**Motorised leg trainer for patients in bed**

**Who and why**
- For rehabilitation wards and care homes, where therapists lift patients' legs by hand.
- The machine stands at the bed on a rolling frame and raises and lowers both legs in turn, by the ankles.

**What it must do**
- Move 10 kg at each ankle, also with one leg alone; hold 250 N at each ankle at rest.
- Lift at least 180 mm, at up to 55 lifts a minute per leg.
- Set the ankles 480 to 600 mm apart, evenly about the middle, by one person.
- Never pull a stiff leg with more than 250 N.
- Stop at one press, with the legs held where they are; restart only on purpose.
- Controls usable 1.2 m from the machine.
- Sessions of 15 minutes, eight a day.

**What it must fit**
- Beds up to 1,050 mm wide over the rails, mattress top 500 mm above the floor. Lifting gear fills the space under the bed, so nothing may stand there.
- At most 850 mm over its narrow side, for doors, and 1,500 mm high, so that staff see the patient.
- At most 28 kg, for two people to lift into a van.
- Stable on a 5 degree slope with both legs hanging.
- 100 V earthed outlet to JIS C 8303; 170 W at rated load.
- Medical electrical equipment to IEC 60601-1.

**Business**
- 20 a year.
- Works cost ¥450,000; at most ¥200,000 for all special tooling.
- Maker: a small rehabilitation equipment workshop with two fitters and no welder.

The designer's answer:

## What two legs ask of a machine

One leg alone is the hard case for the drive, because two legs moving in turn balance each other. A lift of about 200 mm suggests a 100 mm crank. One 10 kg leg then asks 98 N × 0.1 m = 9.8 N m, and about 11.5 N m with sling and sheave friction.

At 55 turns a minute the rope pulls hardest at the bottom of the lift. The crank pin is then closest to its guide sheave, and the leg accelerates at about 4.5 m/s²: 10 × (9.8 + 4.5) = 143 N. The resting load of 250 N is higher, so it sizes the structure.

## Choices that set the layout

| Choice | Taken | Also weighed | Why it loses |
|---|---|---|---|
| Frame | portal over the bed | arm from one side | needs a foot under the bed; bends twice as far |
| Frame stock | slotted aluminium profile, 40 mm | welded steel tube, 40 × 40 × 3 | 4.82 m weighs 16.8 kg against 8.2 kg, which takes a 21 kg machine to 29.6 kg; there is no welder |
| Lift | two opposed cranks and ropes | reversing rope drum | reverses 110 times a minute, and can wind too far |
| Drive position | hung before the beam | stood on the beam | the 377 mm drive would reach 1,527 mm |
| Housing | printed | moulded | five moulds do not fit ¥200,000 |

## A portal that stays up

The beam is 1,400 mm long and its top is 1,150 mm above the floor. With 250 N on each cuff and a drive of about 70 N, all taken at mid-span on simple supports, it sags about 4.8 mm (I ≈ 8.9 cm⁴, span 1,360 mm).

The slings hang 150 mm behind the beam, so they also twist it and tip the frame. The feet are therefore 700 mm long, with castors 650 mm apart. A castor turned inward puts its wheel 307 mm behind the middle. Frame and legs, 41 kg, act about 56 mm behind the middle and 1.1 m up, so the frame tips near 13 degrees. A level pull at the post sheaves tips it at 402 N × 0.25 m / 1.31 m = 77 N. It must be parked with the slings plumb. A patient drawing up both knees can pull that hard, so each upright needs a clamp to the bed frame; how it holds while the bed is raised or lowered has to be worked out.

## From crank to ankle

Each rope rises from its crank pin, runs back over a guide sheave, turns outward round a level sheave, and drops from a post sheave on a sliding carriage. Without the level sheave, the rope would leave the guide's groove at 13 to 34 degrees as the carriage moves; the flanks open only 15 degrees.

These sheaves are 50 mm acetal wheels on 608 bearings, each with a keeper. The 8 mm polyester rope bends round 46 mm at its middle. This keeps the head low, but rope life must be proved.

## Setting both ankles with one wheel

Two Tr12 × 2 screws of opposite hands meet in one handwheel, so the carriages stay centred. Separate sliding clamps would be cheaper, but the rope pulls a freed carriage inward with about 100 N. The screw's 3.3 degree lead angle holds it, and levers then clamp the carriages.

The cuffs stand 428 to 676 mm apart. Running a carriage outward raises its cuff by the same amount, up to 77 mm from the 522 mm setting. The straps can let the cuff down by about 85 mm.

## The drive

At 20 a year, motor, brake and gearbox are one bought unit. The 50:1 worm gearbox turns a 2,800 rpm motor into 56 rpm. Running, it passes on 60%: 0.41 × 50 × 0.6 ≈ 12 N m rated. From rest it passes on about 33%, so the board allows 0.95 N m at the motor for up to a second, which gives about 15.5 N m.

A worm that passes on 60% can be driven backwards once it moves, so a spring-applied brake holds the legs: 0.5 × 50 = 25 N m, equal to 250 N on the crank. That leaves no margin beyond friction, so the brake must be one of 1 N m, for 1 × 50 = 50 N m; gearbox, crankshaft, cranks and the pull on a sinking leg have to be checked for its harder stop, and the housing, which leaves about 5 mm above the present brake, for its size.

The crankshaft is 14 mm C45. The rope pulls 92.5 mm outside the gearbox's hollow shaft: 250 × 92.5 / 269 mm³ = 86 MPa in bending, and the squares see about the same. The 25 N m of torque adds some 90 MPa of shear in the squares. Together that is √(86² + 3 × 90²) ≈ 178 MPa, about half of C45's yield of 340 MPa; fatigue at the squares' shoulders has to be worked out. Torque reverses every turn, so each crank's slit hub is pinched on an 11 mm square. With two M5 screws undone, it slides off.

## A stiff leg and the stop key

A motor current limit alone is not enough. Set to 8 A, it gives about 155 N at mid-lift, but near the dead points the crank becomes a toggle and the pull rises steeply. An absolute angle sensor on the crank lets the processor work out rope pull from angle and current, and stop at 150 N or at 50 N over the mid-lift value. With the other leg helping, a stiff leg should see 225 N at most. But with sling and friction a 10 kg leg at full speed pulls 143 × 11.5 / 9.8 = 168 N at the bottom, over both limits (the second is 115 + 50 = 165 N). They must allow for the leg's acceleration, and the 225 N be worked out again. Should the processor fail, nothing limits the pull, so each guide sheave needs a sprung mount with a switch in the stop key's circuit. Its spring has to be worked out to carry a running leg's 143 N plus friction, yet take up the crank's run-on below 250 N.

The stop key does not depend on the processor. Its normally closed contact carries the coil current of two relays, one for the motor and one for the brake. A press or a broken lead cuts both, and only the start key restores them. This favours a wired handset; its coil holds 1.9 m of lead.

## Pieces, materials and processes

| Pieces | Material | Process and what it asks |
|---|---|---|
| Beam, uprights, feet, posts, arms, rail | aluminium 6063-T6 | sawn profile; square cuts, drilled and tapped where needed |
| Angle brackets | aluminium 6063-T6 | sliced from one ribbed extrusion per size |
| Slide plates; screw caps | aluminium 6061-T6 | sawn bar; turned |
| Gussets, packers, sheave brackets, drive mount | aluminium 5052-H32 | laser, bent where needed at a radius of one thickness |
| Braces, rear keepers, chassis; cheeks | steel DC01; S235 | laser, bend, zinc |
| Block forks | stainless 304 | laser, formed to a U |
| Handwheel | aluminium A356 | sand cast, parted at the rim; bored and chromed |
| Cranks | aluminium 6061-T6 | milled, square broached |
| Crankshaft | steel C45 | ground bar, milled squares and keyseat |
| Crank pins, sleeves, spacers, axle bushes, distance tube | stainless 303 | turned |
| Sheaves, thimbles; soles; keys | acetal | turned; laser; milled |
| Housing, handset halves, stop cap | PA12, flame-retardant round the mains | powder printed, painted |
| Boards | FR4 | etched, soldered |
| Cuffs, straps, bindings | fabric | cut, sewn |

## Power and wiring

The motor takes 24 V × 6.3 A = 151 W at rated load, so a bought 24 V, 8.4 A medical supply covers it. Mains wires run up the right side of the housing and most low-voltage wires down the left. The chassis, drive mount and beam are bonded to earth. A sinking leg feeds power back, which a chopper sends to a resistor on the chassis. Vents have baffles behind them.

## Assembly and service

Slot nuts go in first, then the portal is bolted up. The screw group goes on the beam, the carriages slide on from its ends, and the fixed arms, the rail and their sheaves follow. The drive is built on its chassis, closed and hung. Ropes are then reeved and their eyes sewn; the mains cord is clipped on last. For service, the nose comes off and gives a hand access to all five board sockets; with the cranks, cradle, bezel and mains switch off as well, the shells come away.

## Check against the brief

| Target | Result | Verdict |
|---|---|---|
| 10 kg, one leg alone | 11.5 N m asked, briefly about 12.2 N m at full speed; 12 N m rated, 15.5 N m peak | met by calculation; thin margin, so the gearbox's 60% and 33% are to be measured |
| 250 N at rest | brake 25 N m, no margin beyond friction; beam twist and cheek feet unproved | missed for want of margin, until the brake is one of 1 N m; twist and feet to be tested |
| Lift 180 mm | 200 mm | met |
| 55 lifts a minute | 56 rpm at rated load, before the motor's speed tolerance; a 10 kg leg reaches the pull limits | missed with 10 kg until the limits allow for its acceleration; least motor speed to be agreed with its maker |
| Ankles 480 to 600 mm, even | 428 to 676 mm | met; straps need resetting |
| Stiff leg 250 N | 225 N estimated; relies on the processor, no breakaway link | missed if the processor fails, until the guide sheaves are sprung; the 225 N to be worked out again, then tested |
| Stop, hold, restart | relay circuit and brake | to be tested |
| Controls at 1.2 m | 1.9 m of lead, fully drawn out, from the drive | met in front; missed beside the uprights, which stand 0.7 m from the drive; 0.7 + 1.2 = 1.9 m draws the coil straight, and across the cranks, so each upright needs a socket and a hook for the handset; how the handset parts from its fixed lead, and how the stop key's circuit stays closed past an empty socket, have to be worked out |
| Eight sessions a day | up to 6,600 cycles a day on small sheaves | to be tested |
| Bed 1,050 mm | 1,260 mm between castor pedals turned inward | met |
| Mattress 500 mm | cuff middle reaches 481 mm at the widest spacing | met |
| 850 mm deep, 1,500 mm high | 750 mm over turned castors; 1,348 mm | met |
| 28 kg | 21 kg estimated | to be weighed |
| 5 degree slope | about 13 degrees estimated; 77 N level pull tips it | slope to be tested; hold against a patient's pull missed, until the bed clamps are worked out |
| 100 V, 170 W | motor 151 W and brake coil 6 W, which leaves 13 W for all losses | not shown; needs a supply over 92% efficient at 100 V, then a test |
| IEC 60601-1 | medical supply, earthing, independent stop; a single fault, in the processor, leaves the pull without a limit; the open cranks, 30 mm off the housing, can trap a hand | missed until the guide sheaves are sprung and the cranks guarded; the rest to be tested |
| ¥450,000; ¥200,000 tooling | served by stock profile, the bought gear motor and printed housings | not costed; prices to be asked, also for any bracket dies, the handwheel's pattern and the square broach |

The model and the results above are still without the bed clamps, the 1 N m brake, the sprung guide sheaves, the crank guards, the handset sockets on the uprights and pull limits that allow for the leg's acceleration; all six must be in before release.

design.py (build123d, millimetres) builds the pieces and their assembly, and ends with product, the parts list, where each made piece names the folder of its shop programs. Part 1 of 3:

FILE: design.py
"""Rehabilitation leg trainer: a portal on castors, whose motor-driven cranks raise and lower two ankle cuffs by ropes."""
import math
from collections import defaultdict, namedtuple
from functools import cache

from build123d import *


# ---------------------------------------------------------------- sizes
Profile = namedtuple("Profile", "size corner slot lip grip wall wide deep floor core void")
P40 = Profile(40, 4, 8.2, 4.5, 7, 2, 10.25, 12.2, 6, 6.8, 6.2)  # mates with slot 8 nuts
P30 = Profile(30, 2.5, 6.2, 3, 5.6, 1.8, 7.2, 9.2, 4.3, 5, 4.3)  # mates with slot 6 nuts; the core is tapped M6
CLEAR = {3: 3.4, 4: 4.5, 5: 5.5, 6: 6.6, 8: 8.5}  # holes for screws
PILOT = {2.9: 2.3, 3.5: 2.8}  # holes for tapping screws
COUNTERSINK, LEAD_IN = 1.13, 0.5  # radius of an ISO 10642 seat, in screw diameters; chamfer at the mouth of a fit
THICK, SHEET, THIN = 4, 3, 2  # the sheet gauges; each is bent at a radius of its thickness

# Portal
BEAM_L, UPRIGHT_L, FOOT_L = 1400, 1010, 700
CASTOR_H, CASTOR_D, CASTOR_W, CASTOR_TRAIL, CASTOR_STEM, CASTOR_Y = 60, 50, 18, 18, 12, 325  # the height includes the lock washer
CAP_T = 3
UPRIGHT_X = (BEAM_L - P40.size) / 2
FOOT_TOP = CASTOR_H + P40.size
BEAM_LOW = FOOT_TOP + UPRIGHT_L
BEAM_TOP = BEAM_LOW + P40.size
Bracket = namedtuple("Bracket", "long short t width rib_long rib_short rib long_holes short_holes")
CORNER = Bracket(80, 75, 6, 40, 38, 35, 4, (48, 68), (45, 64))  # sawn from an extrusion: one leg 5 shorter, and as wide as the profile
SMALL = Bracket(52, 42, 6, 26, 28, 23, 3, (44,), (32,))
BRACE_RUN, BRACE_DROP, BRACE_TAB, BRACE_W, BRACE_HOLES = 222, 175, 88, 25, (25, 68)

# Head: centred over the drive, so that the guides stand plumb above the crank pins
FIXED_X, FIXED_POST_L, FIXED_ARM_FRONT, FIXED_ARM_L = 154, 110, 270, 420
SLIDE_X, SLIDE_ARM_L = 238, 150
RAIL_L = 330
CORE_TAP, HEAD_ROOM = 18, {4: 7.5, 6: 12}  # depth of the M6 threads in the posts' cores; ways through a slot's lips for the heads that bear on its floor
ARM_LOW = BEAM_TOP + FIXED_POST_L
ARM_TOP = ARM_LOW + P30.size
RAIL_TOP = ARM_TOP + P30.size
GUSSET_W, GUSSET_DOWN, GUSSET_RISE, GUSSET_H, GUSSET_PITCH, GUSSET_HOLES = 104, 34, 28, 57, 70, (20, 45)
PACKER_T = (P40.size - P30.size) / 2
PLATE_IN, PLATE_L, PLATE_W, PLATE_T, SOLE_T = 20, 140, 35, 8, 2
LEVER_AT, KEY_AT, KEY_PITCH = 93, (0, P30.size / 2 + SMALL.long_holes[0]), 24  # outward from the sliding post
KEY_L, KEY_NECK, KEY_RISE, KEY_W, KEY_T = 36, 7.9, 4.8, 14, 6  # T-key in the beam's slot
PLATE_TOP = BEAM_TOP + SOLE_T + PLATE_T
SLIDE_POST_L = ARM_LOW - PLATE_TOP

# Spacing screws
SCREW_Z, SCREW_D, SCREW_CLEAR, SCREW_LEAD, SCREW_END, SCREW_JOINT = BEAM_TOP + 78, 12, 13, 2, 330, 17
NUT_FLANGE_D, NUT_FLANGE_T, NUT_D, NUT_L, NUT_PITCH = 30, 7, 17, 20, 22
BUSH_D, BUSH_L, BUSH_FLANGE_D, BUSH_FLANGE_T, COLLAR_D, COLLAR_L = 18, 12, 24, 3, 22, 12
COLLAR_X, TUBE_D = FIXED_X - P30.size / 2 - BUSH_FLANGE_T - 0.1, 15
STOP_D, STOP_L, STOP_TAP, STOP_PIN_D, STOP_PIN_AT = 16, 17, 15, 3, 11
WHEEL_D, WHEEL_RIM, WHEEL_X, WHEEL_HUB_D, WHEEL_HUB = 140, 18, -17, 26, (-9, 47)  # the hub's ends, from the rim's plane
WHEEL_SPOKES, WHEEL_SET_X, FLAT_DEPTH = 3, (11, 23), 1
TRAVEL_IN = SLIDE_X - FIXED_X - P30.size - NUT_FLANGE_T
TRAVEL_OUT = SCREW_END - SLIDE_X - P30.size / 2

# Ropes and sheaves
ROPE_D, SLING_Y = 8, 150
SHEAVE_D, SHEAVE_W, SHEAVE_R, GROOVE_R = 50, 16, 23, 4.5  # SHEAVE_R: to the rope's middle
GROOVE_FLARE, GROOVE_LIP = 15, 1  # each flank opens by so many degrees, and ends in this radius
B608 = (8, 22, 7, 12.5)  # bore, outside, width, inner ring
SPACER_D, SPACER_L, SPACER_BORE = 12, 7.5, 8.2
STANDOFF = SPACER_L + B608[2] / 2  # from a bracket to the middle of its sheave
AXLE_BUSH = (6.2, 4.5, 12)  # of a rear sheave: bore, flange, spigot
CIRCLIP = (23, 1)  # DIN 472 for a bore of 22: groove, thickness
ROPE_X, KEEPER_R = FIXED_X - P30.size / 2 - THICK - STANDOFF, SHEAVE_D / 2 + 4
REAR_X = ROPE_X + SHEAVE_R  # the rope leaves the guide sheave in its plane
ROPE_Z = RAIL_TOP + SHEET + STANDOFF
SHEAVE_Z, RAIL_Y = ROPE_Z - SHEAVE_R, SLING_Y - SHEAVE_R
GUIDE_W, GUIDE_PITCH, GUIDE_DROP = 46, 26, SHEAVE_Z - ARM_LOW - P30.size / 2
POST_FOOT_HOLES, KEEPER_W, KEEPER_L, KEEPER_AT = (20, 44), 14, 21, 25

# Slings
BLOCK_Z = 930  # the block's axle, with its crank straight up
FORK_DROP, FORK_W, SWIVEL_DROP, SWIVEL_BAR = 42, 34, 59, 5
STRAP_W, STRAP_T, BUCKLE_AT, BUCKLE_PITCH, BUCKLE_BAR = 25, 1.5, 125, 40, 4
STRAP_LAP, STRAP_TAIL, STRAP_FOLD = 30, 200, 20  # the sewn end; the free end, which lets the cuff down by 85, and its sewn fold, which the buckle's cam stops
CUFF_DROP, CUFF_L, CUFF_T, CUFF_TIP, CUFF_TIP_R, CUFF_RISE, CUFF_R = 382, 160, 5, 58, 7.5, 54, 86.5
CUFF_LAP, CLOSURE_T, BINDING_W, BINDING_T = (70, 112), 1.5, 10, 1
CUFF_TURN = {-1: 201, 1: 40}
Eye = namedtuple("Eye", "length ferrules")  # from the wheel's axle; the tail is sewn to the rope from the first ferrule to its end
CRANK_EYE = Eye(105, (22, 40, 80))  # the first ferrule seizes the eye on its thimble: 73 round inside, it cannot pass a flange of 100 when slack
BLOCK_EYE = Eye(90, (32, 70))
FERRULE_L, FERRULE_WALL, FERRULE_BITE = 10, 1.5, 0.3

# Drive, measured from the crank axis
AXIS_Y, AXIS_Z, CRANK_R, CRANK_TILT = -160, 938, 100, 24
BASE_Y = -P40.size / 2 - AXIS_Y
GUIDE_Y = AXIS_Y + SHEAVE_R
HUB_X, HUB_D, HUB_L, HUB_EDGE, ARM_Z, ARM_T, ARM_END_D, HUB_RECESS = 66, 23, 40, 1.5, 23.5, 12, 20, (17, 6.5)
PIN_X = HUB_X + ARM_Z + ARM_T
PIN_AF, PIN_D, PIN_THREAD, PIN_PITCH, PIN_L, CLIP = 14, 8, (10, 12), 1, 36, (6, 0.7)
THIMBLE_D, THIMBLE_R = 32, 12  # the whole rope lies below the flanges
MOUNT_W, MOUNT_DEPTH, MOUNT_LOW = 120, 40, -165
# Gear motor: a bought worm gearbox of size 30 with its motor and brake, leaning back behind the cradle
RATIO, WORM_Y, MOTOR_TILT, WORM_D, GEAR_W = 50, 30, 11, 12, 14
BOX_R, BOX_BACK, BOX_HALF, BOX_FACE, BOX_PILOT, BOX_PCD, BOX_TAP = 40, 57, 29, 75, 50, 65, 11
QUILL_D, QUILL_L = 25, 63  # its hollow shaft
MOTOR_FLANGE, MOTOR_AT, MOTOR_D, MOTOR_L, MOTOR_SHAFT, BRAKE_D, BRAKE_L = (80, 7), 55, 63, 125, 6, 46, 25
MOTOR_END, OUTLET = MOTOR_AT + MOTOR_L, (16, 12, 4)  # the grommet where the motor's leads leave
SHAFT_L, SHAFT_D, SHAFT_TAP, SLEEVE_D = 198, 14, 10, 19
SQUARE, SQUARE_L, SQUARE_PLAY, SQUARE_CORNER = 11, 34, 0.06, 1  # DIN 79 square; each crank slides on by hand, and off again to free its shell
FLAT_BAND = 0.02  # plus or minus, on each flat of the shaft's squares
SLIT_W, SLIT_END, SLIT_END_D, PINCH_AT, PINCH_SEAT, PINCH_HEAD = 1.5, 44, 5, 13, 6, 9  # an M5 screw pinches the slit hub on the square
SHAFT_KEY = (5, 40, 3, 2.3)  # DIN 6885: width, length, depth in the shaft and in the hub
CHEEK_H, CHEEK_WAIST, CHEEK_FLARE, CHEEK_WINDOW, CHEEK_FOOT, FOOT_BOLT = 80, (66, 33), 110, (85, 60, 30), 50, (42, 28)  # the waist clears the motor's flange

# Electrics
CHASSIS_W, CHASSIS_DEPTH, CHASSIS_Z = 108, 24, (-150, 197)
FLOOR_Y = BASE_Y - THIN
SUPPLY, SUPPLY_Z, SUPPLY_HOLES, SUPPLY_PLUG = (104, 62, 40), 112, (44.45, 95.25), (8, 16, 10)  # the holes of the 4 x 2 inch format
INLET_D, FUSE_FLAT, GLAND, FUSES, EARTH = 12.3, 5.4, (14, -16), [(14, 16), (-14, 16)], (-13, -22)  # x and z, between the cheeks
BOND, BOND_BEAM_X, LUG_T, CLINCH = (-39, 85), 10, 0.75, (5.4, 0.9, 7.9, 2)  # the frame's earth; a clinch nut M4: shank and body
BOARD_T, POWER_BOARD, POWER_Z, POWER_HOLES, POWER_RISE, STANDOFF_HOLE = 1.6, (94, 72), -88, (84, 62), 8, 4.2
SOCKETS = {"Supply plug": (-31, 29, 2, 3.96), "Motor plug": (-13, 29, 4, 5.08), "Sensor plug": (5.5, 30, 3, 2.5), "Handset socket": (24, 30, 8, 2.5),
           "Resistor plug": (32, -31, 2, 2.5)}  # x, y, poles, pitch
Series = namedtuple("Series", "amps socket_h plug_h pin_hole")
SERIES, SOCKET_FLOOR, SOCKET_GRIP = {2.5: Series(3, 7, 11, 0.95), 3.96: Series(10, 7, 11, 1.7), 5.08: Series(16, 12, 20, 1.4)}, 2, 0.06  # by pitch
RESISTOR, RESISTOR_FEET, RESISTOR_HOLES, RESISTOR_PIN, RESISTOR_Z = (28, 14, 14.5), (9, 27, 2), (18, 19), (2, 49), -135  # takes what a sinking leg feeds back
ANGLE_RING, READER, READER_GAP, READER_FOOT, READER_HOLES = (28, 6), (26, 24, 7), 1, (14, 3.5), (34, 15)  # the crank's angle sensor, on the left sleeve and cheek

# Housing: its side view from the top round the nose to the toe; y and z of the crest, y and z of the flank, fullness between them
SHELL_HALF, WALL, SEAM = 59, 3, 0.5
FIRE_GRADE = "flame-retardant PA12 (PA 2210 FR), UL 94 V-0"  # shells, nose, bezel and cradle enclose the mains; the material's short name is PA12
SKIN = [(BASE_Y, 212, BASE_Y, 207, 5), (95, 212, 95, 206, 5), (45, 208, 48, 200, 5), (6, 197, 14, 188, 5), (-17, 176, -5, 170, 6), (-35, 135, -23, 130, 6),
        (-60, 72, -48, 67, 6), (-84, 12, -70, 9, 5), (-94, -25, -70, -17, 3), (-86, -65, -55, -45, 2.4), (-58, -98, -32, -64, 2.2), (-15, -116, -2, -74, 2.2),
        (25, -120, 30, -80, 2.3), (62, -121, 66, -94, 2.6), (92, -131, 97, -122, 4), (104, -151, 109, -148, 5), (118, -162, 121, -158, 5), (BASE_Y, -165, BASE_Y, -161, 5)]
TONGUE, NOSE_DISC_R, NOSE_BACK = [(-62, -3), (-45, -27), (-25, -43), (0, -48), (25, -43), (45, -27), (62, -3)], 55, 45
NOSE_SCREW, NOSE_SIDE_Z, SHELL_SCREW_Y, SHELL_SCREW_Z = (-78, -60), -44, 126, (-125, 0, 180)
TIE_BOSSES, BADGE = [(34, 189), (60, -108)], (44, 36, -96, -22)
VENTS, VENT_PITCH, VENT_W, BAFFLE = [(84, 140, 9, 36), (97, -82, 5, 22)], 7, 3, (6, 2, 3)  # y, z, slots, length; the baffle behind each: gap, wall, overlap
LIP_W, LIP_T, LIP_GAP, LIP_FROM = 5, 1.7, 0.3, (24, 190)  # the left shell laps under the top seam
PANEL_TILT, SWITCH_TILT = 22, 63
PANEL = Plane((0, -49, 99), x_dir=(1, 0, 0), z_dir=(0, -math.cos(math.radians(PANEL_TILT)), math.sin(math.radians(PANEL_TILT))))
SWITCH = Plane((0, 10, 197.5), x_dir=(1, 0, 0), z_dir=(0, -math.cos(math.radians(SWITCH_TILT)), math.sin(math.radians(SWITCH_TILT))))
BEZEL, BEZEL_SEAT, BEZEL_TOP = (104, 186, 28), -7, 3
CRADLE, CRADLE_Y, CRADLE_SEAT, CRADLE_TOP, WELL, LUG_TOP = (87, 158, 20), 4.5, -3, 2, -8, -14
CRADLE_SCREWS = [(x, y) for x in (-27, 27) for y in (-25, 40)]
SCOOP_X, SCOOP_Z, SCOOP_R, SCOOP_L = 40, 8.5, 10, 56  # room for finger and thumb beside the handset
HANDSET, HANDSET_Y, HANDSET_T, HANDSET_SPLIT, HANDSET_WALL, HANDSET_BOARD_Z = (64, 134), 4, 20, 7, 2, 8.8
HANDSET_SCREWS = [(-24, -23), (24, -23), (-14, 53), (14, 53)]
OVAL, OVAL_Y, OVAL_RING, KEY_X, KEY_D, KEY_H, TACT_H = (46, 30), (32, -1), (1.2, 0.6), 16, 9, 11.2, 3.5
HALT_BODY, HALT_STEM, HALT_TRAVEL, HALT_PINS = (5.8, 7), (2.8, 12), 2, (2, 4.5)  # the stop switch: it springs back, and is closed at rest
HALT_D, HALT_H, HALT_BORE, HALT_FLANGE, HALT_POSTS = 18, 16.5, (12, 9.5), (21, 6, 1.3), (7.5, 4)  # its cap is twice a key's width, and pressed still stands 3 over the keys
WINDOW, DISPLAY, DISPLAY_Y = (46, 15), (52, 20, 7.2), -43
LEAD_D, LEAD_Y, PADS_Y, MAGNET, MAGNET_X = 3.5, -36, 16, (6, 3), 24
COIL_D, COIL_TURNS, COIL_PITCH, TROUGH_Y, TROUGH_L = 32, 21, 3.8, 14, 100  # the handset's coiled lead, 1.9 m drawn out, and its room in the cradle
LEAD_EXIT, PLUG_WAY = (58, -28), (49, -19, 22, 7)  # in the trough's left wall: the lead's seat, and the slot that its plug goes through
CORD_D, CLIP_X, CLIP_Z = 6.5, (260, 600), (1000, 260)
WASHERS = {6: (6.4, 12, 1.6)}  # ISO 7089: bore, outside, thickness
LOCK_WASHERS = {4: (4.3, 8, 0.5), 6: (6.4, 10, 1), 8: (8.4, 15, 0.8)}  # serrated
ORANGE = "#e2603c plastic"

LOW, HIGH = (Align.CENTER, Align.CENTER, Align.MIN), (Align.CENTER, Align.CENTER, Align.MAX)
X, Y, Z = Vector(1, 0, 0), Vector(0, 1, 0), Vector(0, 0, 1)


# ---------------------------------------------------------------- sketches and features that many pieces share
def polar(r, degrees):
    return r * math.cos(math.radians(degrees)), r * math.sin(math.radians(degrees))


def holes(points, along, d, depth):
    """Holes from each point along a direction."""
    with Locations(*[Plane(p, z_dir=along) for p in points]):
        Cylinder(d / 2, depth, align=LOW, mode=Mode.SUBTRACT)


def countersinks(points, along, d):
    """Seats for ISO 10642 heads."""
    with Locations(*[Plane(p, z_dir=along) for p in points]):
        Cone(COUNTERSINK * d, d / 2, (COUNTERSINK - 0.5) * d, align=LOW, mode=Mode.SUBTRACT)


def lead_in(point, along, d):
    with Locations(Plane(point, z_dir=along)):
        Cone(d / 2 + LEAD_IN, d / 2 - LEAD_IN, 2 * LEAD_IN, align=LOW, mode=Mode.SUBTRACT)


def half_section(points):
    """The face that is revolved about Z, from (radius, z) corners."""
    return Face(Wire.make_polygon([(r, 0, z) for r, z in points]))


def tangents(circles):
    """The straights of a path round (x, y, radius) circles, which lie to its left if the radius is positive: (from, to, left)."""
    runs = []
    for (x0, y0, r0), (x1, y1, r1) in zip(circles, circles[1:]):
        heading = math.atan2(y1 - y0, x1 - x0) - math.asin((r1 - r0) / math.hypot(x1 - x0, y1 - y0))
        left = Vector(-math.sin(heading), math.cos(heading))
        runs.append((Vector(x0, y0) - left * r0, Vector(x1, y1) - left * r1, left))
    return runs


def track(runs, side=0):
    """The straights and the arcs between them, so far to their left."""
    return ([Edge.make_line(a + left * side, b + left * side) for a, b, left in runs] +
            [Edge.make_tangent_arc(b + left * side, b - a, c + after * side) for (a, b, left), (c, _, after) in zip(runs, runs[1:])])


def band(circles, t):
    """The section of a strip, t thick, whose middle runs round these circles; the first and last are its ends."""
    runs = tangents(circles)
    ends = [Edge.make_line(p + left * t / 2, p - left * t / 2) for p, left in (runs[0][::2], runs[-1][1:])]
    return Face(Wire.combine(track(runs, t / 2) + track(runs, -t / 2) + ends)[0])


def folded(corners, t):
    """The section of sheet whose middle runs through these corners."""
    points, circles = [Vector(c) for c in corners], []
    for a, b, c in zip(points, points[1:], points[2:]):
        back, on = (a - b).normalized(), (c - b).normalized()
        centre = b + (back + on).normalized() * (1.5 * t / math.sin(math.radians(back.get_angle(on) / 2)))
        circles.append((centre.X, centre.Y, math.copysign(1.5 * t, on.cross(back).Z)))
    return band([(*corners[0], 0), *circles, (*corners[-1], 0)], t)


def tapered(r0, r1, length):
    """A link's outline: a circle at the origin, another along X, and their tangents."""
    (a, b, _), = tangents([(0, 0, r0), (length, 0, r1)])
    c, d = Vector(b.X, -b.Y), Vector(a.X, -a.Y)
    return Face(Wire([Edge.make_line(a, b), Edge.make_three_point_arc(b, (length + r1, 0), c), Edge.make_line(c, d), Edge.make_three_point_arc(d, (-r0, 0), a)]))


# ---------------------------------------------------------------- portal
@cache
def profile_section(p):
    h = p.size / 2
    slot = [(p.slot / 2 + 0.6, h), (p.slot / 2, h - 0.6), (p.slot / 2, h - p.lip), (p.grip, h - p.lip), (p.grip, h - p.wall), (p.wide, h - p.wall),
            (p.wide, h - p.deep + p.wide - p.floor), (p.floor, h - p.deep)]
    with BuildSketch() as section:
        RectangleRounded(p.size, p.size, p.corner)
        with PolarLocations(0, 4):
            Polygon(*slot[::-1], *[(-x, y) for x, y in slot], align=None, mode=Mode.SUBTRACT)
        with GridLocations(*[2 * (p.wide + 1.75) + p.void] * 2, 2, 2):
            RectangleRounded(p.void, p.void, 1.4, mode=Mode.SUBTRACT)
        Circle(p.core / 2, mode=Mode.SUBTRACT)
    return section.sketch


def make_beam():
    with BuildPart() as beam:
        extrude(profile_section(P40), BEAM_L / 2, both=True)
        posts = [(0, -P40.size / 2, s * FIXED_X) for s in (-1, 1)]
        holes(posts, Y, CLEAR[6], P40.size)
        holes(posts, Y, HEAD_ROOM[6], P40.deep)
    return beam.part


def make_upright():
    with BuildPart() as upright:
        extrude(profile_section(P40), UPRIGHT_L)
    return upright.part


def make_foot():
    with BuildPart() as foot:
        extrude(profile_section(P40), FOOT_L / 2, both=True)
    return foot.part


@cache
def bracket_section(b):
    slope = (b.rib_short - b.t) / (b.rib_long - b.t)
    inset = b.rib * math.hypot(1, slope)
    with BuildSketch() as section:
        Polygon((0, 0), (b.long, 0), (b.long, b.t), (b.rib_long, b.t), (b.t, b.rib_short), (b.t, b.short), (0, b.short), align=None)
        fillet([v for v in section.vertices() if min(v.X, v.Y) > 0], 2)
        with BuildSketch(mode=Mode.SUBTRACT) as hollow:
            Polygon((b.t, b.t), (b.rib_long - inset / slope, b.t), (b.t, b.rib_short - inset), align=None)
            fillet(hollow.vertices(), b.rib / 2 + 1.2)
    return section.sketch


def bracket(b):
    with BuildPart() as part:
        extrude(bracket_section(b), b.width / 2, both=True)
        holes([(x, 0, 0) for x in b.long_holes], Y, CLEAR[6], b.t)
        holes([(0, y, 0) for y in b.short_holes], X, CLEAR[6], b.t)
    return part.part


def make_corner_bracket():
    return bracket(CORNER)


def make_small_bracket():
    return bracket(SMALL)


def make_brace():
    mid = SHEET / 2
    with BuildPart() as brace:
        extrude(folded([(BRACE_RUN + BRACE_TAB, mid), (BRACE_RUN, mid), (mid, BRACE_DROP), (mid, BRACE_DROP + BRACE_TAB)], SHEET), BRACE_W / 2, both=True)
        fillet(brace.edges().filter_by(Axis.Y).group_by(Axis.X)[-1] + brace.edges().filter_by(Axis.X).group_by(Axis.Y)[-1], 4)
        holes([(BRACE_RUN + k, 0, 0) for k in BRACE_HOLES], Y, CLEAR[6], SHEET)
        holes([(0, BRACE_DROP + k, 0) for k in BRACE_HOLES], X, CLEAR[6], SHEET)
    return brace.part


# ---------------------------------------------------------------- head and carriages
def post(length, bore):
    with BuildPart() as part:
        extrude(profile_section(P30), length)
        holes([(0, 0, 0)], Z, 6, CORE_TAP)
        holes([(0, 0, length)], -Z, 6, CORE_TAP)
        holes([(-P30.size / 2, 0, length - ARM_LOW + SCREW_Z)], X, bore, P30.size)
    return part.part


def make_fixed_post():
    return post(FIXED_POST_L, BUSH_D)


NUT_SCREWS = [(P30.size / 2, 0, SCREW_Z - PLATE_TOP + s * NUT_PITCH / 2) for s in (-1, 1)]


def make_sliding_post():
    with BuildPart() as part:
        add(post(SLIDE_POST_L, SCREW_CLEAR))
        holes(NUT_SCREWS, -X, CLEAR[4], P30.size)
        holes(NUT_SCREWS, -X, HEAD_ROOM[4], P30.deep)
    return part.part


POST_SCREW, RAIL_SCREW = (1, 0), (-1, RAIL_Y)  # in an arm: the side of the head, and the place; the rail is screwed from below, which leaves its top slot to the rear sheaves


def arm(start, length, screws):
    """A length of the small profile, with sunk holes for these M6 screws."""
    with BuildPart() as part:
        extrude(Pos(0, 0, start) * profile_section(P30), length)
        for side, z in screws:
            holes([(0, side * P30.size / 2, z)], Y * -side, CLEAR[6], P30.size)
            holes([(0, side * P30.size / 2, z)], Y * -side, HEAD_ROOM[6], P30.deep)
    return part.part


def make_fixed_arm():
    return arm(-FIXED_ARM_FRONT, FIXED_ARM_L, [POST_SCREW, RAIL_SCREW])


def make_sliding_arm():
    return arm(-P30.size / 2, SLIDE_ARM_L, [POST_SCREW])


def make_top_rail():
    with BuildPart() as top:
        extrude(profile_section(P30), RAIL_L / 2, both=True)
    return top.part


def make_gusset():
    side = [(GUSSET_W / 2, -GUSSET_DOWN), (GUSSET_W / 2, 0), (P30.size / 2, GUSSET_RISE), (P30.size / 2, GUSSET_H)]
    with BuildPart() as gusset:
        with BuildSketch() as outline:
            Polygon(*side, *[(-x, y) for x, y in side[::-1]], align=None)
            fillet(outline.vertices(), 3)
            with Locations(*[(0, y) for y in GUSSET_HOLES], *[(s * GUSSET_PITCH / 2, -P40.size / 2) for s in (-1, 1)]):
                Circle(CLEAR[6] / 2, mode=Mode.SUBTRACT)
        extrude(amount=SHEET)
    return gusset.part


def make_packer():
    with BuildPart() as packer:
        with BuildSketch():
            with Locations((0, sum(GUSSET_HOLES) / 2)):
                RectangleRounded(P30.size - 4, 2 * GUSSET_H - sum(GUSSET_HOLES), 3)
            with Locations(*[(0, y) for y in GUSSET_HOLES]):
                Circle(CLEAR[6] / 2, mode=Mode.SUBTRACT)
        extrude(amount=PACKER_T)
    return packer.part


KEY_SCREWS = [x + s * KEY_PITCH / 2 for x in KEY_AT for s in (-1, 1)]


def make_slide_plate():
    with BuildPart() as plate:
        with Locations((PLATE_L / 2 - PLATE_IN, 0)):
            Box(PLATE_L, PLATE_W, PLATE_T, align=LOW)
        holes([(0, 0, 0), (LEVER_AT, 0, 0)], Z, CLEAR[6], PLATE_T)
        countersinks([(0, 0, 0)], Z, 6)
        holes([(KEY_AT[1], 0, 0)], Z, 6, PLATE_T)
        holes([(x, 0, 0) for x in KEY_SCREWS], Z, 4, PLATE_T)
    return plate.part


def make_slide_sole():
    with BuildPart() as sole:
        with BuildSketch():
            with Locations((PLATE_L / 2 - PLATE_IN, 0)):
                RectangleRounded(PLATE_L, PLATE_W, 2)
        extrude(amount=SOLE_T)
        holes([(LEVER_AT, 0, 0), (KEY_AT[1], 0, 0)], Z, CLEAR[6], SOLE_T)
        holes([(x, 0, 0) for x in KEY_SCREWS], Z, CLEAR[4], SOLE_T)
    return sole.part


def make_slide_key():
    screws = [(s * KEY_PITCH / 2, 0, 0) for s in (-1, 1)]
    with BuildPart() as key:
        with BuildSketch():
            RectangleRounded(KEY_L, KEY_W, 2)
        extrude(amount=KEY_T)
        with BuildSketch():
            RectangleRounded(KEY_L, KEY_NECK, 2)
        extrude(amount=KEY_T + KEY_RISE)
        holes(screws, Z, CLEAR[4], KEY_T + KEY_RISE)
        countersinks(screws, Z, 4)
    return key.part


def handwheel_blank(stock=0):
    """The wheel without its holes; the rim lies in the plane z = 0."""
    r, (low, high), ring = WHEEL_HUB_D / 2, WHEEL_HUB, (WHEEL_D - WHEEL_RIM) / 2
    with BuildPart() as wheel:
        with BuildSketch(Plane.XZ) as hub:
            Polygon((0, low - stock), (r + 7 - stock, low - stock), (r + 17, 0), (r + 16, 7), (r + 0.6, 19), (r, high + stock), (0, high + stock), align=None)
            fillet(hub.vertices().sort_by_distance((r, 19, 0))[0], 14)
        revolve(axis=Axis.Z)
        for k in range(WHEEL_SPOKES):
            with BuildSketch(Plane.YZ.rotated((0, 0, 60 + k * 360 / WHEEL_SPOKES)).offset(r)):
                Ellipse(11, 7)
            with BuildSketch(Plane.YZ.rotated((0, 0, 60 + k * 360 / WHEEL_SPOKES)).offset(ring)):
                Ellipse(8, 5.5)
            loft()
        Torus(ring, WHEEL_RIM / 2)
    return wheel.part


def make_handwheel():
    with BuildPart() as wheel:
        add(handwheel_blank())
        Hole(SCREW_D / 2)
        for z, way in zip(WHEEL_HUB, (Z, -Z)):
            lead_in((0, 0, z), way, SCREW_D)
        holes([(0, 0, x - WHEEL_X) for x in WHEEL_SET_X], X, 6, WHEEL_HUB_D)
    return wheel.part


STOP_OUTLINE = [(STOP_D / 2 - 0.3, 0), (STOP_D / 2, 0.3), (STOP_D / 2, STOP_L - 2), (STOP_D / 2 - 2, STOP_L)]
TUBE_BORE, TUBE_L = SCREW_D + 0.2, COLLAR_X - COLLAR_L + WHEEL_X + WHEEL_HUB[0]


def make_distance_tube():
    return sleeve(TUBE_D, TUBE_BORE, TUBE_L)


def make_screw_cap():
    with BuildPart() as cap:
        revolve(half_section([(4, 0), *STOP_OUTLINE, (4, STOP_L)]), Axis.Z)
        holes([(-STOP_D / 2, 0, STOP_PIN_AT)], X, STOP_PIN_D, STOP_D)
    return cap.part


# ---------------------------------------------------------------- sheaves and their brackets
def groove_circles(d, rope_r):
    """The groove's outline, from face to face: it runs round a lip, the floor and the other lip, as (radius, z, radius of the arc)."""
    root, lip, flare = rope_r - ROPE_D / 2 + GROOVE_R, d / 2 - GROOVE_LIP, math.radians(GROOVE_FLARE)
    z = (GROOVE_R + GROOVE_LIP) / math.cos(flare) + (lip - root) * math.tan(flare)
    return [(d / 2, SHEAVE_W / 2, 0), (lip, z, -GROOVE_LIP), (root, 0, GROOVE_R), (lip, -z, -GROOVE_LIP), (d / 2, -SHEAVE_W / 2, 0)]


def grooved(d, rope_r, bore):
    """A wheel with a flared groove for the rope."""
    with BuildPart() as wheel:
        with BuildSketch(Plane.XZ):
            with BuildLine():
                add(track(tangents(groove_circles(d, rope_r))))
                Polyline((d / 2, SHEAVE_W / 2), (0, SHEAVE_W / 2), (0, -SHEAVE_W / 2), (d / 2, -SHEAVE_W / 2))
            make_face()
        revolve(axis=Axis.Z)
        faces = wheel.faces().filter_by(Plane.XY)
        chamfer(faces.edges(), 1)
        Hole(bore / 2)
    return wheel.part


SHEAVE_BORE, SHEAVE_SEAT, THIMBLE_BORE = 19, B608[1] - 0.08, PIN_D + 0.1


def make_sheave():
    with BuildPart() as sheave:
        add(grooved(SHEAVE_D, SHEAVE_R, SHEAVE_BORE))
        holes([(0, 0, -B608[2] / 2)], Z, SHEAVE_SEAT, SHEAVE_W)  # press seat of a 608 bearing
        holes([(0, 0, B608[2] / 2)], Z, CIRCLIP[0], CIRCLIP[1] + 0.1)
        chamfer(sheave.faces().sort_by(Axis.Z)[-1].inner_wires()[0].edges(), 0.5)
    return sheave.part


def make_thimble():
    return grooved(THIMBLE_D, THIMBLE_R, THIMBLE_BORE)


def sleeve(d, bore, length):
    with BuildPart() as part:
        Cylinder(d / 2, length, align=LOW)
        chamfer(part.edges().filter_by(GeomType.CIRCLE), 0.3)
        Hole(bore / 2)
    return part.part


def make_spacer():
    return sleeve(SPACER_D, SPACER_BORE, SPACER_L)


def make_axle_bush():
    bore, flange, spigot = AXLE_BUSH
    with BuildPart() as bush:
        Cylinder(SPACER_D / 2, flange, align=LOW)
        Cylinder(B608[0] / 2 - 0.01, spigot, align=HIGH)
        chamfer(bush.edges().group_by(Axis.Z)[0], 0.3)
        Hole(bore / 2)
    return bush.part


def make_guide_bracket():
    """Its top lies over the sheave and keeps the rope in the groove."""
    mid = THICK / 2
    with BuildPart() as part:
        extrude(Plane.YZ * folded([(-GUIDE_DROP - 12, -mid), (KEEPER_R + mid, -mid), (KEEPER_R + mid, 2 * STANDOFF + 3)], THICK), GUIDE_W / 2, both=True)
        fillet(part.edges().filter_by(Axis.Z).group_by(Axis.Y)[0] + part.edges().filter_by(Axis.Y).group_by(Axis.Z)[-1], 4)
        holes([(0, 0, 0)], -Z, CLEAR[8], THICK)
        holes([(s * GUIDE_PITCH / 2, -GUIDE_DROP, 0) for s in (-1, 1)], -Z, CLEAR[6], THICK)
    return part.part


def keeper_section(t):
    """From an axle out past the sheave's rim, and up beside the groove."""
    return Plane.XZ * folded([(0, -t / 2), (KEEPER_R + t / 2, -t / 2), (KEEPER_R + t / 2, KEEPER_L)], t)


def make_rear_keeper():
    with BuildPart() as keeper:
        extrude(keeper_section(SHEET), KEEPER_W / 2, both=True)
        fillet(keeper.edges().filter_by(Axis.X).group_by(Axis.Z)[-1], 3)
        Cylinder(12, SHEET, align=HIGH)
        holes([(0, 0, 0)], -Z, CLEAR[6], SHEET)
    return keeper.part


def make_left_post_bracket():
    mid, foot = THICK / 2, ARM_TOP - SHEAVE_Z
    with BuildPart() as part:
        extrude(Rot(0, 0, KEEPER_AT) * keeper_section(THICK), KEEPER_W / 2, both=True)
        fillet(part.faces().sort_by(Axis.Z)[-1].edges().sort_by(SortBy.LENGTH)[:2], 3)
        extrude(Plane.YZ * folded([(0, -mid), (foot + mid, -mid), (foot + mid, -POST_FOOT_HOLES[1] - 11)], THICK), P30.size / 2 - 1, both=True)
        fillet(part.edges().filter_by(Axis.Y).group_by(Axis.Z)[0], 4)
        Cylinder(P30.size / 2 - 1, THICK, align=HIGH)
        holes([(0, 0, 0)], -Z, CLEAR[8], THICK)
        holes([(0, foot, -k) for k in POST_FOOT_HOLES], Y, CLEAR[6], THICK)
    return part.part


def make_right_post_bracket():
    with BuildPart() as part:
        add(mirror(make_left_post_bracket(), Plane.YZ, mode=Mode.PRIVATE))
    return part.part


# ---------------------------------------------------------------- slings
def make_block_fork():
    side, base = STANDOFF + THIN / 2, THIN / 2 - FORK_DROP
    with BuildPart() as fork:
        extrude(Plane.YZ * folded([(-side, 12), (-side, base), (side, base), (side, 12)], THIN), FORK_W / 2, both=True)
        with BuildSketch(Plane.XZ) as cheek:
            Polygon((-FORK_W / 2, -FORK_DROP), (FORK_W / 2, -FORK_DROP), (FORK_W / 2, -27), (8, -17), (8, 0), (-8, 0), (-8, -17), (-FORK_W / 2, -27), align=None)
            fillet([v for v in cheek.vertices() if -FORK_DROP < v.Y < 0], 4)
            Circle(10)
            Circle(CLEAR[8] / 2, mode=Mode.SUBTRACT)
        extrude(amount=FORK_W, both=True, mode=Mode.INTERSECT)
        holes([(0, 0, -FORK_DROP)], Z, 8.3, THIN)
    return fork.part


def cuff_path(out):
    """Round the cuff, so far outside its middle: from under the flap, by both folds, to the flap's end."""
    under, over = CUFF_R - CUFF_T - CLOSURE_T + out, CUFF_R + out

    def end(r, angle, run):
        p = Vector(0, -CUFF_RISE) + Vector(polar(r, angle)) + Vector(polar(run, angle + 90))
        return p.X, p.Y, 0
    return [end(under, CUFF_LAP[0], -6), (0, -CUFF_RISE, under), (-CUFF_TIP, 0, CUFF_TIP_R + out), (0, CUFF_RISE, over), (CUFF_TIP, 0, CUFF_TIP_R + out),
            (0, -CUFF_RISE, over), end(over, CUFF_LAP[1], 6)]


def make_cuff():
    with BuildPart() as cuff:
        extrude(band(cuff_path(0), CUFF_T), CUFF_L / 2, both=True)
    return cuff.part


def make_binding():
    with BuildPart() as binding:
        extrude(band(cuff_path((CUFF_T + BINDING_T) / 2), BINDING_T), BINDING_W / 2, both=True)
    return binding.part


def make_closure():
    r = CUFF_R - (CUFF_T + CLOSURE_T) / 2
    ends = [Vector(0, -CUFF_RISE) + Vector(polar(r, a)) + Vector(polar(run, a + 90)) for a, run in ((CUFF_LAP[0] + 3, -1), (CUFF_LAP[1] - 6, 1))]
    with BuildPart() as closure:
        extrude(band([(ends[0].X, ends[0].Y, 0), (0, -CUFF_RISE, r), (ends[1].X, ends[1].Y, 0)], CLOSURE_T), 50, both=True)
    return closure.part


STRAP_LOOP = [(0, CUFF_DROP, (SWIVEL_BAR + STRAP_T) / 2), *cuff_path((CUFF_T + STRAP_T) / 2)[2:5]]


def buckle_plane():
    """Between the buckle's bars, in the strap's coordinates; x points up the strap's leg."""
    (low, high, left), = tangents([STRAP_LOOP[-1], STRAP_LOOP[0]])
    up = (high - low).normalized()
    return Plane(high - up * BUCKLE_AT + left * (BUCKLE_BAR + STRAP_T) / 2, x_dir=up, z_dir=Z)


def make_strap():
    r, buckle = (BUCKLE_BAR + STRAP_T) / 2, buckle_plane()
    at = lambda x, y, radius: (*tuple(buckle.from_local_coords((x, y, 0)))[:2], radius)
    bar, lap, loose, fold = BUCKLE_PITCH / 2, STRAP_T + 0.1, STRAP_T + 0.8, 1.5 * STRAP_T
    sewn_end = [at(bar + STRAP_LAP, lap - r, 0), at(bar, 0, r)]
    free_end = [at(-bar, 0, r), at(-bar - STRAP_TAIL, loose - r + fold, -fold), at(STRAP_FOLD - bar - STRAP_TAIL, 2 * loose + 0.3 - r, 0)]
    with BuildPart() as strap:
        extrude(band([*sewn_end, *STRAP_LOOP, *free_end], STRAP_T), STRAP_W / 2, both=True)
    return strap.part


# ---------------------------------------------------------------- crank drive
def make_drive_mount():
    mid, top = SHEET / 2, BEAM_LOW - AXIS_Z
    side = MOUNT_W / 2 - mid
    with BuildPart() as mount:
        section = folded([(-side, BASE_Y + MOUNT_DEPTH), (-side, BASE_Y + mid), (side, BASE_Y + mid), (side, BASE_Y + MOUNT_DEPTH)], SHEET)
        extrude(Pos(0, 0, MOUNT_LOW) * section, top - MOUNT_LOW, dir=Z)
        fillet(mount.edges().filter_by(Axis.X).group_by(Axis.Y)[-1], 5)
        holes([(-MOUNT_W / 2, -AXIS_Y, top - k) for k in CORNER.short_holes], X, CLEAR[6], MOUNT_W)
        holes([(x, BASE_Y, z) for x, z in FOOT_BOLTS], Y, CLEAR[6], SHEET)
        holes([(x, BASE_Y, z) for x, z in SUPPLY_SCREWS], Y, 8, SHEET)
        holes([(x, BASE_Y, z) for x, z in (GLAND, *FUSES)], Y, 22, SHEET)
        holes([(x, BASE_Y, z) for x, z in (BOND, *RESISTOR_SCREWS)], Y, CLEAR[5], SHEET)
    return mount.part


def grid(wide, high, z=0):
    return [(a * wide / 2, z + b * high / 2) for a in (-1, 1) for b in (-1, 1)]


FOOT_BOLTS, SUPPLY_SCREWS, POWER_SCREWS = grid(2 * FOOT_BOLT[0], 2 * FOOT_BOLT[1]), grid(*SUPPLY_HOLES, SUPPLY_Z), grid(*POWER_HOLES, POWER_Z)
RESISTOR_SCREWS = grid(*RESISTOR_HOLES, RESISTOR_Z)[::3]


def make_chassis():
    side, web = (CHASSIS_W - THIN) / 2, BASE_Y - THIN / 2
    with BuildPart() as chassis:
        section = folded([(-side, BASE_Y - CHASSIS_DEPTH), (-side, web), (side, web), (side, BASE_Y - CHASSIS_DEPTH)], THIN)
        extrude(Pos(0, 0, CHASSIS_Z[0]) * section, CHASSIS_Z[1] - CHASSIS_Z[0], dir=Z)
        fillet(chassis.edges().filter_by(Axis.X).group_by(Axis.Y)[0], 5)
        holes([(-CHASSIS_W / 2, SHELL_SCREW_Y, z) for z in SHELL_SCREW_Z], X, CLINCH[0], CHASSIS_W)
        for points, d in ((FOOT_BOLTS, CLEAR[6]), (SUPPLY_SCREWS, CLEAR[3]), (POWER_SCREWS, STANDOFF_HOLE), ([EARTH, BOND], 4), (RESISTOR_SCREWS, 3), ([GLAND], INLET_D)):
            holes([(x, FLOOR_Y, z) for x, z in points], Y, d, THIN)
        with BuildSketch(Plane.XZ.offset(-BASE_Y)):
            with Locations(*FUSES):
                Circle(INLET_D / 2)
                with Locations((FUSE_FLAT + 0.2, 0)):  # the flat keeps the fuse holder from turning
                    Rectangle(2, INLET_D, align=(Align.MIN, Align.CENTER), mode=Mode.SUBTRACT)
            with Locations((0, SUPPLY_Z)):  # windows under the supply and the board
                RectangleRounded(48, 76, 8)
            with Locations((0, POWER_Z)):
                RectangleRounded(64, 60, 8)
        extrude(amount=THIN, mode=Mode.SUBTRACT)
    return chassis.part


def face_screws(tilt=0):
    """The tapped holes in each side of the gearbox."""
    return [polar(BOX_PCD / 2, 45 + 90 * k + tilt) for k in range(4)]


CHEEK_BOLTS, FOOT_HOLE = [(FOOT_BOLT[0], FLOOR_Y, s * FOOT_BOLT[1]) for s in (-1, 1)], 7  # coarse holes, which take up the bend's scatter
READER_SCREWS = [(READER_HOLES[0], s * READER_HOLES[1] / 2) for s in (-1, 1)]


def make_cheek():
    """It has the gearbox's holes for both leans, and so serves on either side."""
    mid, half, (waist_y, waist) = SHEET / 2, CHEEK_H / 2, CHEEK_WAIST
    flare = [(waist_y, waist), (CHEEK_FLARE, half), (BASE_Y, half)]
    with BuildPart() as cheek:
        extrude(folded([(BOX_HALF + mid, -CHEEK_H), (BOX_HALF + mid, FLOOR_Y - mid), (CHEEK_FOOT, FLOOR_Y - mid)], SHEET), CHEEK_H, both=True)
        with BuildSketch(Plane.YZ):
            add(tapered(half, waist, waist_y))
            Polygon(*[(y, -z) for y, z in flare], *flare[::-1], align=None)
            Circle(BOX_PILOT / 2 + 0.1, mode=Mode.SUBTRACT)
            with Locations(*face_screws(MOTOR_TILT), *face_screws(-MOTOR_TILT)):
                Circle(CLEAR[6] / 2, mode=Mode.SUBTRACT)
            with Locations((CHEEK_WINDOW[0], 0)):
                SlotOverall(*CHEEK_WINDOW[1:], mode=Mode.SUBTRACT)
        extrude(amount=CHEEK_FOOT + 1, mode=Mode.INTERSECT)
        fillet(cheek.edges().filter_by(Axis.Y).group_by(Axis.X)[-1], 5)
        holes(CHEEK_BOLTS, -Y, FOOT_HOLE, SHEET)
        holes([(BOX_HALF, y, z) for y, z in READER_SCREWS], X, 3, SHEET)
    return cheek.part


SHAFT_FLATS, SHAFT_POINT, KEYSEAT_W = SQUARE - SQUARE_PLAY, 2, SHAFT_KEY[0] - 0.02  # the seat is P9, and grips its key


def make_crankshaft():
    _, length, depth, _ = SHAFT_KEY
    with BuildPart() as shaft:
        Cylinder(SHAFT_D / 2, SHAFT_L)
        chamfer(shaft.edges().filter_by(GeomType.CIRCLE), SHAFT_POINT)
        for s in (-1, 1):
            with BuildSketch(Plane((0, 0, s * SHAFT_L / 2), x_dir=X, z_dir=Z * -s)):
                Circle(SHAFT_D)
                Rectangle(SHAFT_FLATS, SHAFT_FLATS, mode=Mode.SUBTRACT)
            extrude(amount=SQUARE_L, mode=Mode.SUBTRACT)
            holes([(0, 0, s * SHAFT_L / 2)], Z * -s, 5, SHAFT_TAP)
        with BuildSketch(Plane((SHAFT_D / 2 - depth, 0, 0), x_dir=Z, z_dir=X)):
            SlotOverall(length, KEYSEAT_W)
        extrude(amount=2 * depth, mode=Mode.SUBTRACT)
    return shaft.part


SLEEVE_BORE, SLEEVE_L = SHAFT_D + 0.2, HUB_X - QUILL_L / 2


def make_crank_sleeve():
    return sleeve(SLEEVE_D, SLEEVE_BORE, SLEEVE_L)


def crank_outline():
    return tapered(HUB_D / 2, ARM_END_D / 2, CRANK_R)


PINCH = Vector(PINCH_AT, PINCH_SEAT, ARM_Z + ARM_T / 2)  # where the pinch screw's head bears


def make_crank():
    with BuildPart() as crank:
        Cylinder(HUB_D / 2, HUB_L, align=LOW)
        chamfer(crank.edges().filter_by(GeomType.CIRCLE), HUB_EDGE)
        extrude(Pos(0, 0, ARM_Z) * crank_outline(), ARM_T, dir=Z)
        with BuildSketch():
            RectangleRounded(SQUARE, SQUARE, SQUARE_CORNER)
        extrude(amount=HUB_L, mode=Mode.SUBTRACT)
        lead_in((0, 0, 0), Z, SQUARE)
        holes([(0, 0, HUB_L)], -Z, *HUB_RECESS)
        holes([(CRANK_R, 0, ARM_Z)], Z, PIN_THREAD[0], ARM_T)
        holes([(SLIT_END, 0, ARM_Z)], Z, SLIT_END_D, ARM_T)
        Box(SLIT_END, SLIT_W, HUB_L, align=(Align.MIN, Align.CENTER, Align.MIN), mode=Mode.SUBTRACT)
        holes([PINCH], Y, PINCH_HEAD, HUB_D)
        holes([PINCH], -Y, CLEAR[5], PINCH_SEAT)
        holes([PINCH], -Y, 5, HUB_D)
    return crank.part


PIN_HEX = ROPE_X - PIN_X - SHEAVE_W / 2 - 0.2
PIN_GROOVE, PIN_RELIEF = PIN_HEX + SHEAVE_W + 0.4, (8.4, 2)


def make_crank_pin():
    (d, length), r = PIN_THREAD, PIN_D / 2
    with BuildPart() as pin:
        with BuildSketch():
            RegularPolygon(PIN_AF / 2, 6, major_radius=False)
        extrude(amount=PIN_HEX)
        revolve(half_section([(0, -length), (d / 2 - 1, -length), (d / 2, 1 - length), (d / 2, -PIN_RELIEF[1]), (PIN_RELIEF[0] / 2, -PIN_RELIEF[1]), (PIN_RELIEF[0] / 2, 1), (r, 1),
                              (r, PIN_GROOVE), (CLIP[0] / 2, PIN_GROOVE), (CLIP[0] / 2, PIN_GROOVE + CLIP[1] + 0.05), (r, PIN_GROOVE + CLIP[1] + 0.05),
                              (r, PIN_L - 0.5), (r - 0.5, PIN_L), (0, PIN_L)]), Axis.Z)
    return pin.part


# ---------------------------------------------------------------- housing and handset
def skin_section(f, wall):
    """The housing's outline at this fraction of its half width, so far inside the skin."""
    crest, flank = [Vector(0, *row[:2]) for row in SKIN], [Vector(0, *row[2:4]) for row in SKIN]
    knots = [sum((b - a).length for a, b in zip(crest, crest[1:k + 1])) for k in range(len(crest))]
    inward = [X.cross(crest[min(k + 1, len(crest) - 1)] - crest[max(k - 1, 0)]).normalized() for k in range(len(crest))]
    points = [X * f * (SHELL_HALF - wall) + c + (e - c) * (1 - (1 - (0.997 * abs(f)) ** row[4]) ** (1 / row[4])) + n * wall for c, e, row, n in zip(crest, flank, SKIN, inward)]
    points[0].Y = points[-1].Y = BASE_Y + bool(wall)
    return Wire([Edge.make_spline(points, parameters=knots), Edge.make_line(points[-1], points[0])])


@cache
def skin(wall=0):
    """The housing's outer body, lofted from flank to flank; with a wall, the room inside it."""
    return Solid.make_loft([skin_section(math.sin(k * math.pi / 20), wall) for k in range(-10, 11)])


def nose_region(gap):
    """Where the black nose takes the place of the shells: below the tongue, and round the disc on each side."""
    with BuildPart() as region:
        with BuildSketch(Plane.XZ.offset(-NOSE_BACK - gap)):
            with BuildLine():
                Spline(*[(x, z + gap) for x, z in TONGUE])
                Polyline((TONGUE[0][0], TONGUE[0][1] + gap), (TONGUE[0][0], -150), (TONGUE[-1][0], -150), (TONGUE[-1][0], TONGUE[-1][1] + gap))
            make_face()
        extrude(amount=160)
        holes([(-70, 0, 0)], X, 2 * (NOSE_DISC_R - gap), 140)
    return region.part

@cache
def both_shells():
    with BuildPart() as room:
        add(skin(WALL))
        with Locations(PANEL.offset(BEZEL_SEAT - WALL)):  # ledge of the bezel
            Box(2 * SHELL_HALF + 2, BEZEL[1] + 8, 20, align=LOW, mode=Mode.SUBTRACT)
        with Locations(SWITCH.offset(-2)):
            Box(29, 21, 10, align=LOW, mode=Mode.SUBTRACT)
        holes([(-70, y, z) for y, z in TIE_BOSSES], X, 12, 140)
        for s in (-1, 1):
            holes([(s * CHASSIS_W / 2, SHELL_SCREW_Y, z) for z in SHELL_SCREW_Z], X * s, 12, 10)
    with BuildPart() as shells:
        add(skin())
        with BuildSketch(Plane.XZ.offset(-BADGE[2])):
            with Locations((0, BADGE[3])):
                RectangleRounded(*BADGE[:2], 11)
        badge = extrude(amount=-10, mode=Mode.PRIVATE)
        add(badge.fillet(1.2, badge.faces().sort_by(Axis.Y)[0].edges()))
        holes([(0, BADGE[2], BADGE[3])], Y, 16, 0.8)
        add(room.part, mode=Mode.SUBTRACT)
        with BuildSketch(PANEL.offset(BEZEL_SEAT)):
            RectangleRounded(BEZEL[0] + 0.6, BEZEL[1] + 0.6, BEZEL[2] + 0.3)
        extrude(amount=20, mode=Mode.SUBTRACT)
        with BuildSketch(PANEL.offset(BEZEL_SEAT)):
            RectangleRounded(BEZEL[0] - 14, BEZEL[1] - 14, BEZEL[2] - 7)
        extrude(amount=-WALL - 1, mode=Mode.SUBTRACT)
        add(nose_region(SEAM), mode=Mode.SUBTRACT)
        with Locations(SWITCH):
            Box(23, 17, 10, align=LOW, mode=Mode.SUBTRACT)
            Box(19.2, 13, 8, mode=Mode.SUBTRACT)  # cut-out of a 21 x 15 rocker switch
        holes([(-70, 0, 0)], X, SLEEVE_D + 2, 140)
        holes([(-70, 0, NOSE_SIDE_Z)], X, 3.9, 140)
        holes([(-70, SHELL_SCREW_Y, z) for z in SHELL_SCREW_Z], X, CLEAR[4], 140)
        for y, z, count, length in VENTS:  # air for the supply and the board
            with BuildSketch(Plane.YZ):
                with Locations((y, z)), GridLocations(0, VENT_PITCH, 1, count):
                    SlotOverall(length, VENT_W)
            extrude(amount=70, both=True, mode=Mode.SUBTRACT)
    return shells.part


def shell(s):
    with BuildPart() as half:
        add(both_shells())
        split(bisect_by=Plane.YZ, keep=Keep.TOP if s > 0 else Keep.BOTTOM)
        for x, y in CRADLE_SCREWS:
            if x * s > 0:
                with Locations(PANEL * Pos(s * (abs(x) - 6 + SHELL_HALF - 1.5) / 2, y, LUG_TOP)):
                    Box(SHELL_HALF - 1.5 - abs(x) + 6, 11, 12, align=HIGH)
                holes([PANEL.from_local_coords((x, y, LUG_TOP))], -PANEL.z_dir, PILOT[3.5], 12)
        gap, t, lap = BAFFLE
        for y, z, count, length in VENTS:  # the baffles let air by above and below, but no pin in and no spark out
            with BuildSketch(Plane.XY.offset(z)):
                with Locations((s * (SHELL_HALF - WALL - gap / 2), y)):
                    Rectangle(gap + 2 * t, length + 2 * (lap + t))
                    with Locations((s * t, 0)):
                        Rectangle(gap + 2 * t, length + 2 * lap, mode=Mode.SUBTRACT)
            extrude(amount=count * VENT_PITCH / 2 + lap, both=True)
    return half.part


def seam_lip():
    under = Face(skin_section(0, WALL + LIP_GAP + LIP_T))
    with BuildPart() as lip:
        extrude(Face(skin_section(0, WALL + LIP_GAP)) - under, LIP_W, dir=X)
        extrude(Face(skin_section(0, WALL / 2)) - under, LIP_W, dir=-X)
        with Locations((0, *LIP_FROM)):
            Box(4 * LIP_W, BASE_Y - 1 - LIP_FROM[0], 40, align=(Align.CENTER, Align.MIN, Align.MIN), mode=Mode.INTERSECT)
    return lip.part


def make_left_shell():
    (y, z), lip = NOSE_SCREW, seam_lip()
    with BuildPart() as half:
        add(shell(-1))
        add(lip)
        with Locations((-3, y + 6, z + 12)):  # lug for the nose's screw
            Box(18, 12, 36)
        with Locations((-7, y - 2, z + 24)):
            Box(10, 24, 12)
        holes([(0, y, z)], Y, PILOT[3.5], 12)
        holes([(0, *boss) for boss in TIE_BOSSES], -X, PILOT[3.5], 11)
        holes([(-70, *boss) for boss in TIE_BOSSES], X, 7.5, 56)
    return half.part


def make_right_shell():
    with BuildPart() as half:
        add(shell(1))
        holes([(0, *boss) for boss in TIE_BOSSES], X, 3.9, 70)
        holes([(4, *boss) for boss in TIE_BOSSES], X, 7.5, 70)
    return half.part


def make_nose():
    (y, z), inside = NOSE_SCREW, SHELL_HALF - WALL
    with BuildPart() as room:
        add(skin(WALL))
        holes([(0, y, z)], -Y, 13, 30)
    with BuildPart() as nose:
        add(skin())
        add(room.part, mode=Mode.SUBTRACT)
        add(nose_region(0), mode=Mode.INTERSECT)
        for s in (-1, 1):  # tabs behind the shells' sides
            with Locations((s * (inside - 4), 0, NOSE_SIDE_Z - 6)):
                Box(8, 16, 26)
            with Locations((s * (inside - 3), 0, -NOSE_DISC_R - 5)):
                Box(9, 16, 6)
        holes([(-70, 0, NOSE_SIDE_Z)], X, PILOT[3.5], 140)
        holes([(0, y, z)], -Y, 3.9, 30)
        holes([(0, y - 3, z)], -Y, 7.5, 30)
    return nose.part


@cache
def handset_outline(grow=0.0):
    (w, l), r = HANDSET, 10
    with BuildSketch() as outline:
        with BuildLine():
            FilletPolyline((-w / 2 - grow, (l - w) / 2), (-w / 2 - grow, -l / 2 - grow), (w / 2 + grow, -l / 2 - grow), (w / 2 + grow, (l - w) / 2), radius=r + grow)
            CenterArc((0, (l - w) / 2), w / 2 + grow, 0, 180)
        make_face()
    return outline.sketch


def finger_scoops():
    for s in (-1, 1):
        with BuildSketch(Plane((s * SCOOP_X, HANDSET_Y, SCOOP_Z), x_dir=Y, z_dir=X), mode=Mode.PRIVATE) as scoop:
            SlotOverall(SCOOP_L, 2 * SCOOP_R)
            split(bisect_by=Plane.XZ)
        yield Solid.revolve(scoop.sketch.face(), 360, Axis((s * SCOOP_X, 0, SCOOP_Z), Y))


def make_bezel():
    with BuildPart() as bezel:
        with BuildSketch(Plane.XY.offset(BEZEL_SEAT)):
            RectangleRounded(*BEZEL)
        extrude(amount=BEZEL_TOP - BEZEL_SEAT)
        fillet(bezel.faces().sort_by(Axis.Z)[-1].edges(), 4)
        with BuildSketch(Plane.XY.offset(CRADLE_SEAT)):
            with Locations((0, CRADLE_Y)):
                RectangleRounded(*CRADLE)
        extrude(amount=10, mode=Mode.SUBTRACT)
        extrude(Pos(0, HANDSET_Y, BEZEL_SEAT) * handset_outline(4), 10, dir=Z, mode=Mode.SUBTRACT)
        add(list(finger_scoops()), mode=Mode.SUBTRACT)
    return bezel.part


TROUGH_W, TROUGH_WALL = COIL_D + 1, 2.5


def make_cradle():
    magnets = [(s * MAGNET_X, HANDSET_Y) for s in (-1, 1)]
    with BuildPart() as cradle:
        with BuildSketch(Plane.XY.offset(CRADLE_SEAT)):
            with Locations((0, CRADLE_Y)):
                RectangleRounded(CRADLE[0] - 0.6, CRADLE[1] - 0.6, CRADLE[2] - 0.3)
        extrude(amount=CRADLE_TOP - CRADLE_SEAT)
        extrude(Pos(0, HANDSET_Y, WELL - 2.5) * handset_outline(3.5), CRADLE_SEAT - WELL + 2.5, dir=Z)
        with Locations(*[(x, y, LUG_TOP) for x, y in (*CRADLE_SCREWS, *magnets)]):
            Cylinder(7, WELL - LUG_TOP, align=LOW)
        for wall, mode in ((TROUGH_WALL, Mode.ADD), (0, Mode.SUBTRACT)):
            with BuildSketch(Plane.XY.offset(WELL)):
                with Locations((0, TROUGH_Y)):
                    RectangleRounded(TROUGH_W + 2 * wall, TROUGH_L + 2 * wall, 4 + wall)
            extrude(amount=-TROUGH_W - wall, mode=mode)
        extrude(Pos(0, HANDSET_Y, WELL) * handset_outline(1), 30, dir=Z, mode=Mode.SUBTRACT)
        chamfer(cradle.faces().sort_by(Axis.Z)[-1].inner_wires()[0].edges(), 3.5)
        holes([(x, y, LUG_TOP) for x, y in CRADLE_SCREWS], Z, 3.9, 10)
        holes([(x, y, LUG_TOP + 2.8) for x, y in CRADLE_SCREWS], Z, 7.5, 10)
        holes([(x, y, WELL) for x, y in magnets], -Z, MAGNET[0] + 0.3, MAGNET[1])
        add(list(finger_scoops()), mode=Mode.SUBTRACT)
        with BuildSketch(Plane.YZ):  # the lead snaps through the neck into its seat
            with Locations(PLUG_WAY[:2]):
                RectangleRounded(*PLUG_WAY[2:], 1)
            with Locations(LEAD_EXIT):
                Circle(LEAD_D / 2 + 0.35)
                Rectangle(LEAD_D - 0.5, PLUG_WAY[1] - LEAD_EXIT[1], align=(Align.CENTER, Align.MIN))
        extrude(amount=-TROUGH_W / 2 - TROUGH_WALL, mode=Mode.SUBTRACT)
    return cradle.part


def make_handset_back():
    with BuildPart() as back:
        extrude(handset_outline(), HANDSET_SPLIT, dir=Z)
        fillet(back.faces().sort_by(Axis.Z)[0].edges(), 2)
        extrude(Pos(0, 0, HANDSET_SPLIT) * handset_outline(-1.1), 1.2, dir=Z)  # lip inside the front
        extrude(Pos(0, 0, HANDSET_WALL) * handset_outline(-HANDSET_WALL - 0.2), HANDSET_T, dir=Z, mode=Mode.SUBTRACT)
        with Locations(*[(x, y, 1) for x, y in HANDSET_SCREWS]):
            Cylinder(4.5, HANDSET_BOARD_Z - 1, align=LOW)
        with Locations(*[(s * MAGNET_X, 0, 1) for s in (-1, 1)]):
            Cylinder(5, 4, align=LOW)
        with Locations(*[(s * HALT_POSTS[0], STOP_KEY[1], 1) for s in (-1, 1)]):  # posts under the stop cap's skirt
            Cylinder(HALT_POSTS[1] / 2, HANDSET_BOARD_Z - 1, align=LOW)
        holes([(x, y, 0) for x, y in HANDSET_SCREWS], Z, 3.2, HANDSET_T)
        holes([(x, y, 0) for x, y in HANDSET_SCREWS], Z, 6.2, 4)
        holes([(s * MAGNET_X, 0, 0) for s in (-1, 1)], Z, MAGNET[0] + 0.3, MAGNET[1])
        holes([(0, LEAD_Y, 0)], Z, LEAD_D + 0.7, 10)
    return back.part


STOP_KEY, START_KEY = [(0, y) for y in OVAL_Y]
KEYS = [START_KEY, *[(s * KEY_X, y) for y in OVAL_Y for s in (-1, 1)]]
HANDSET_PARTS_Z = HANDSET_BOARD_Z + BOARD_T
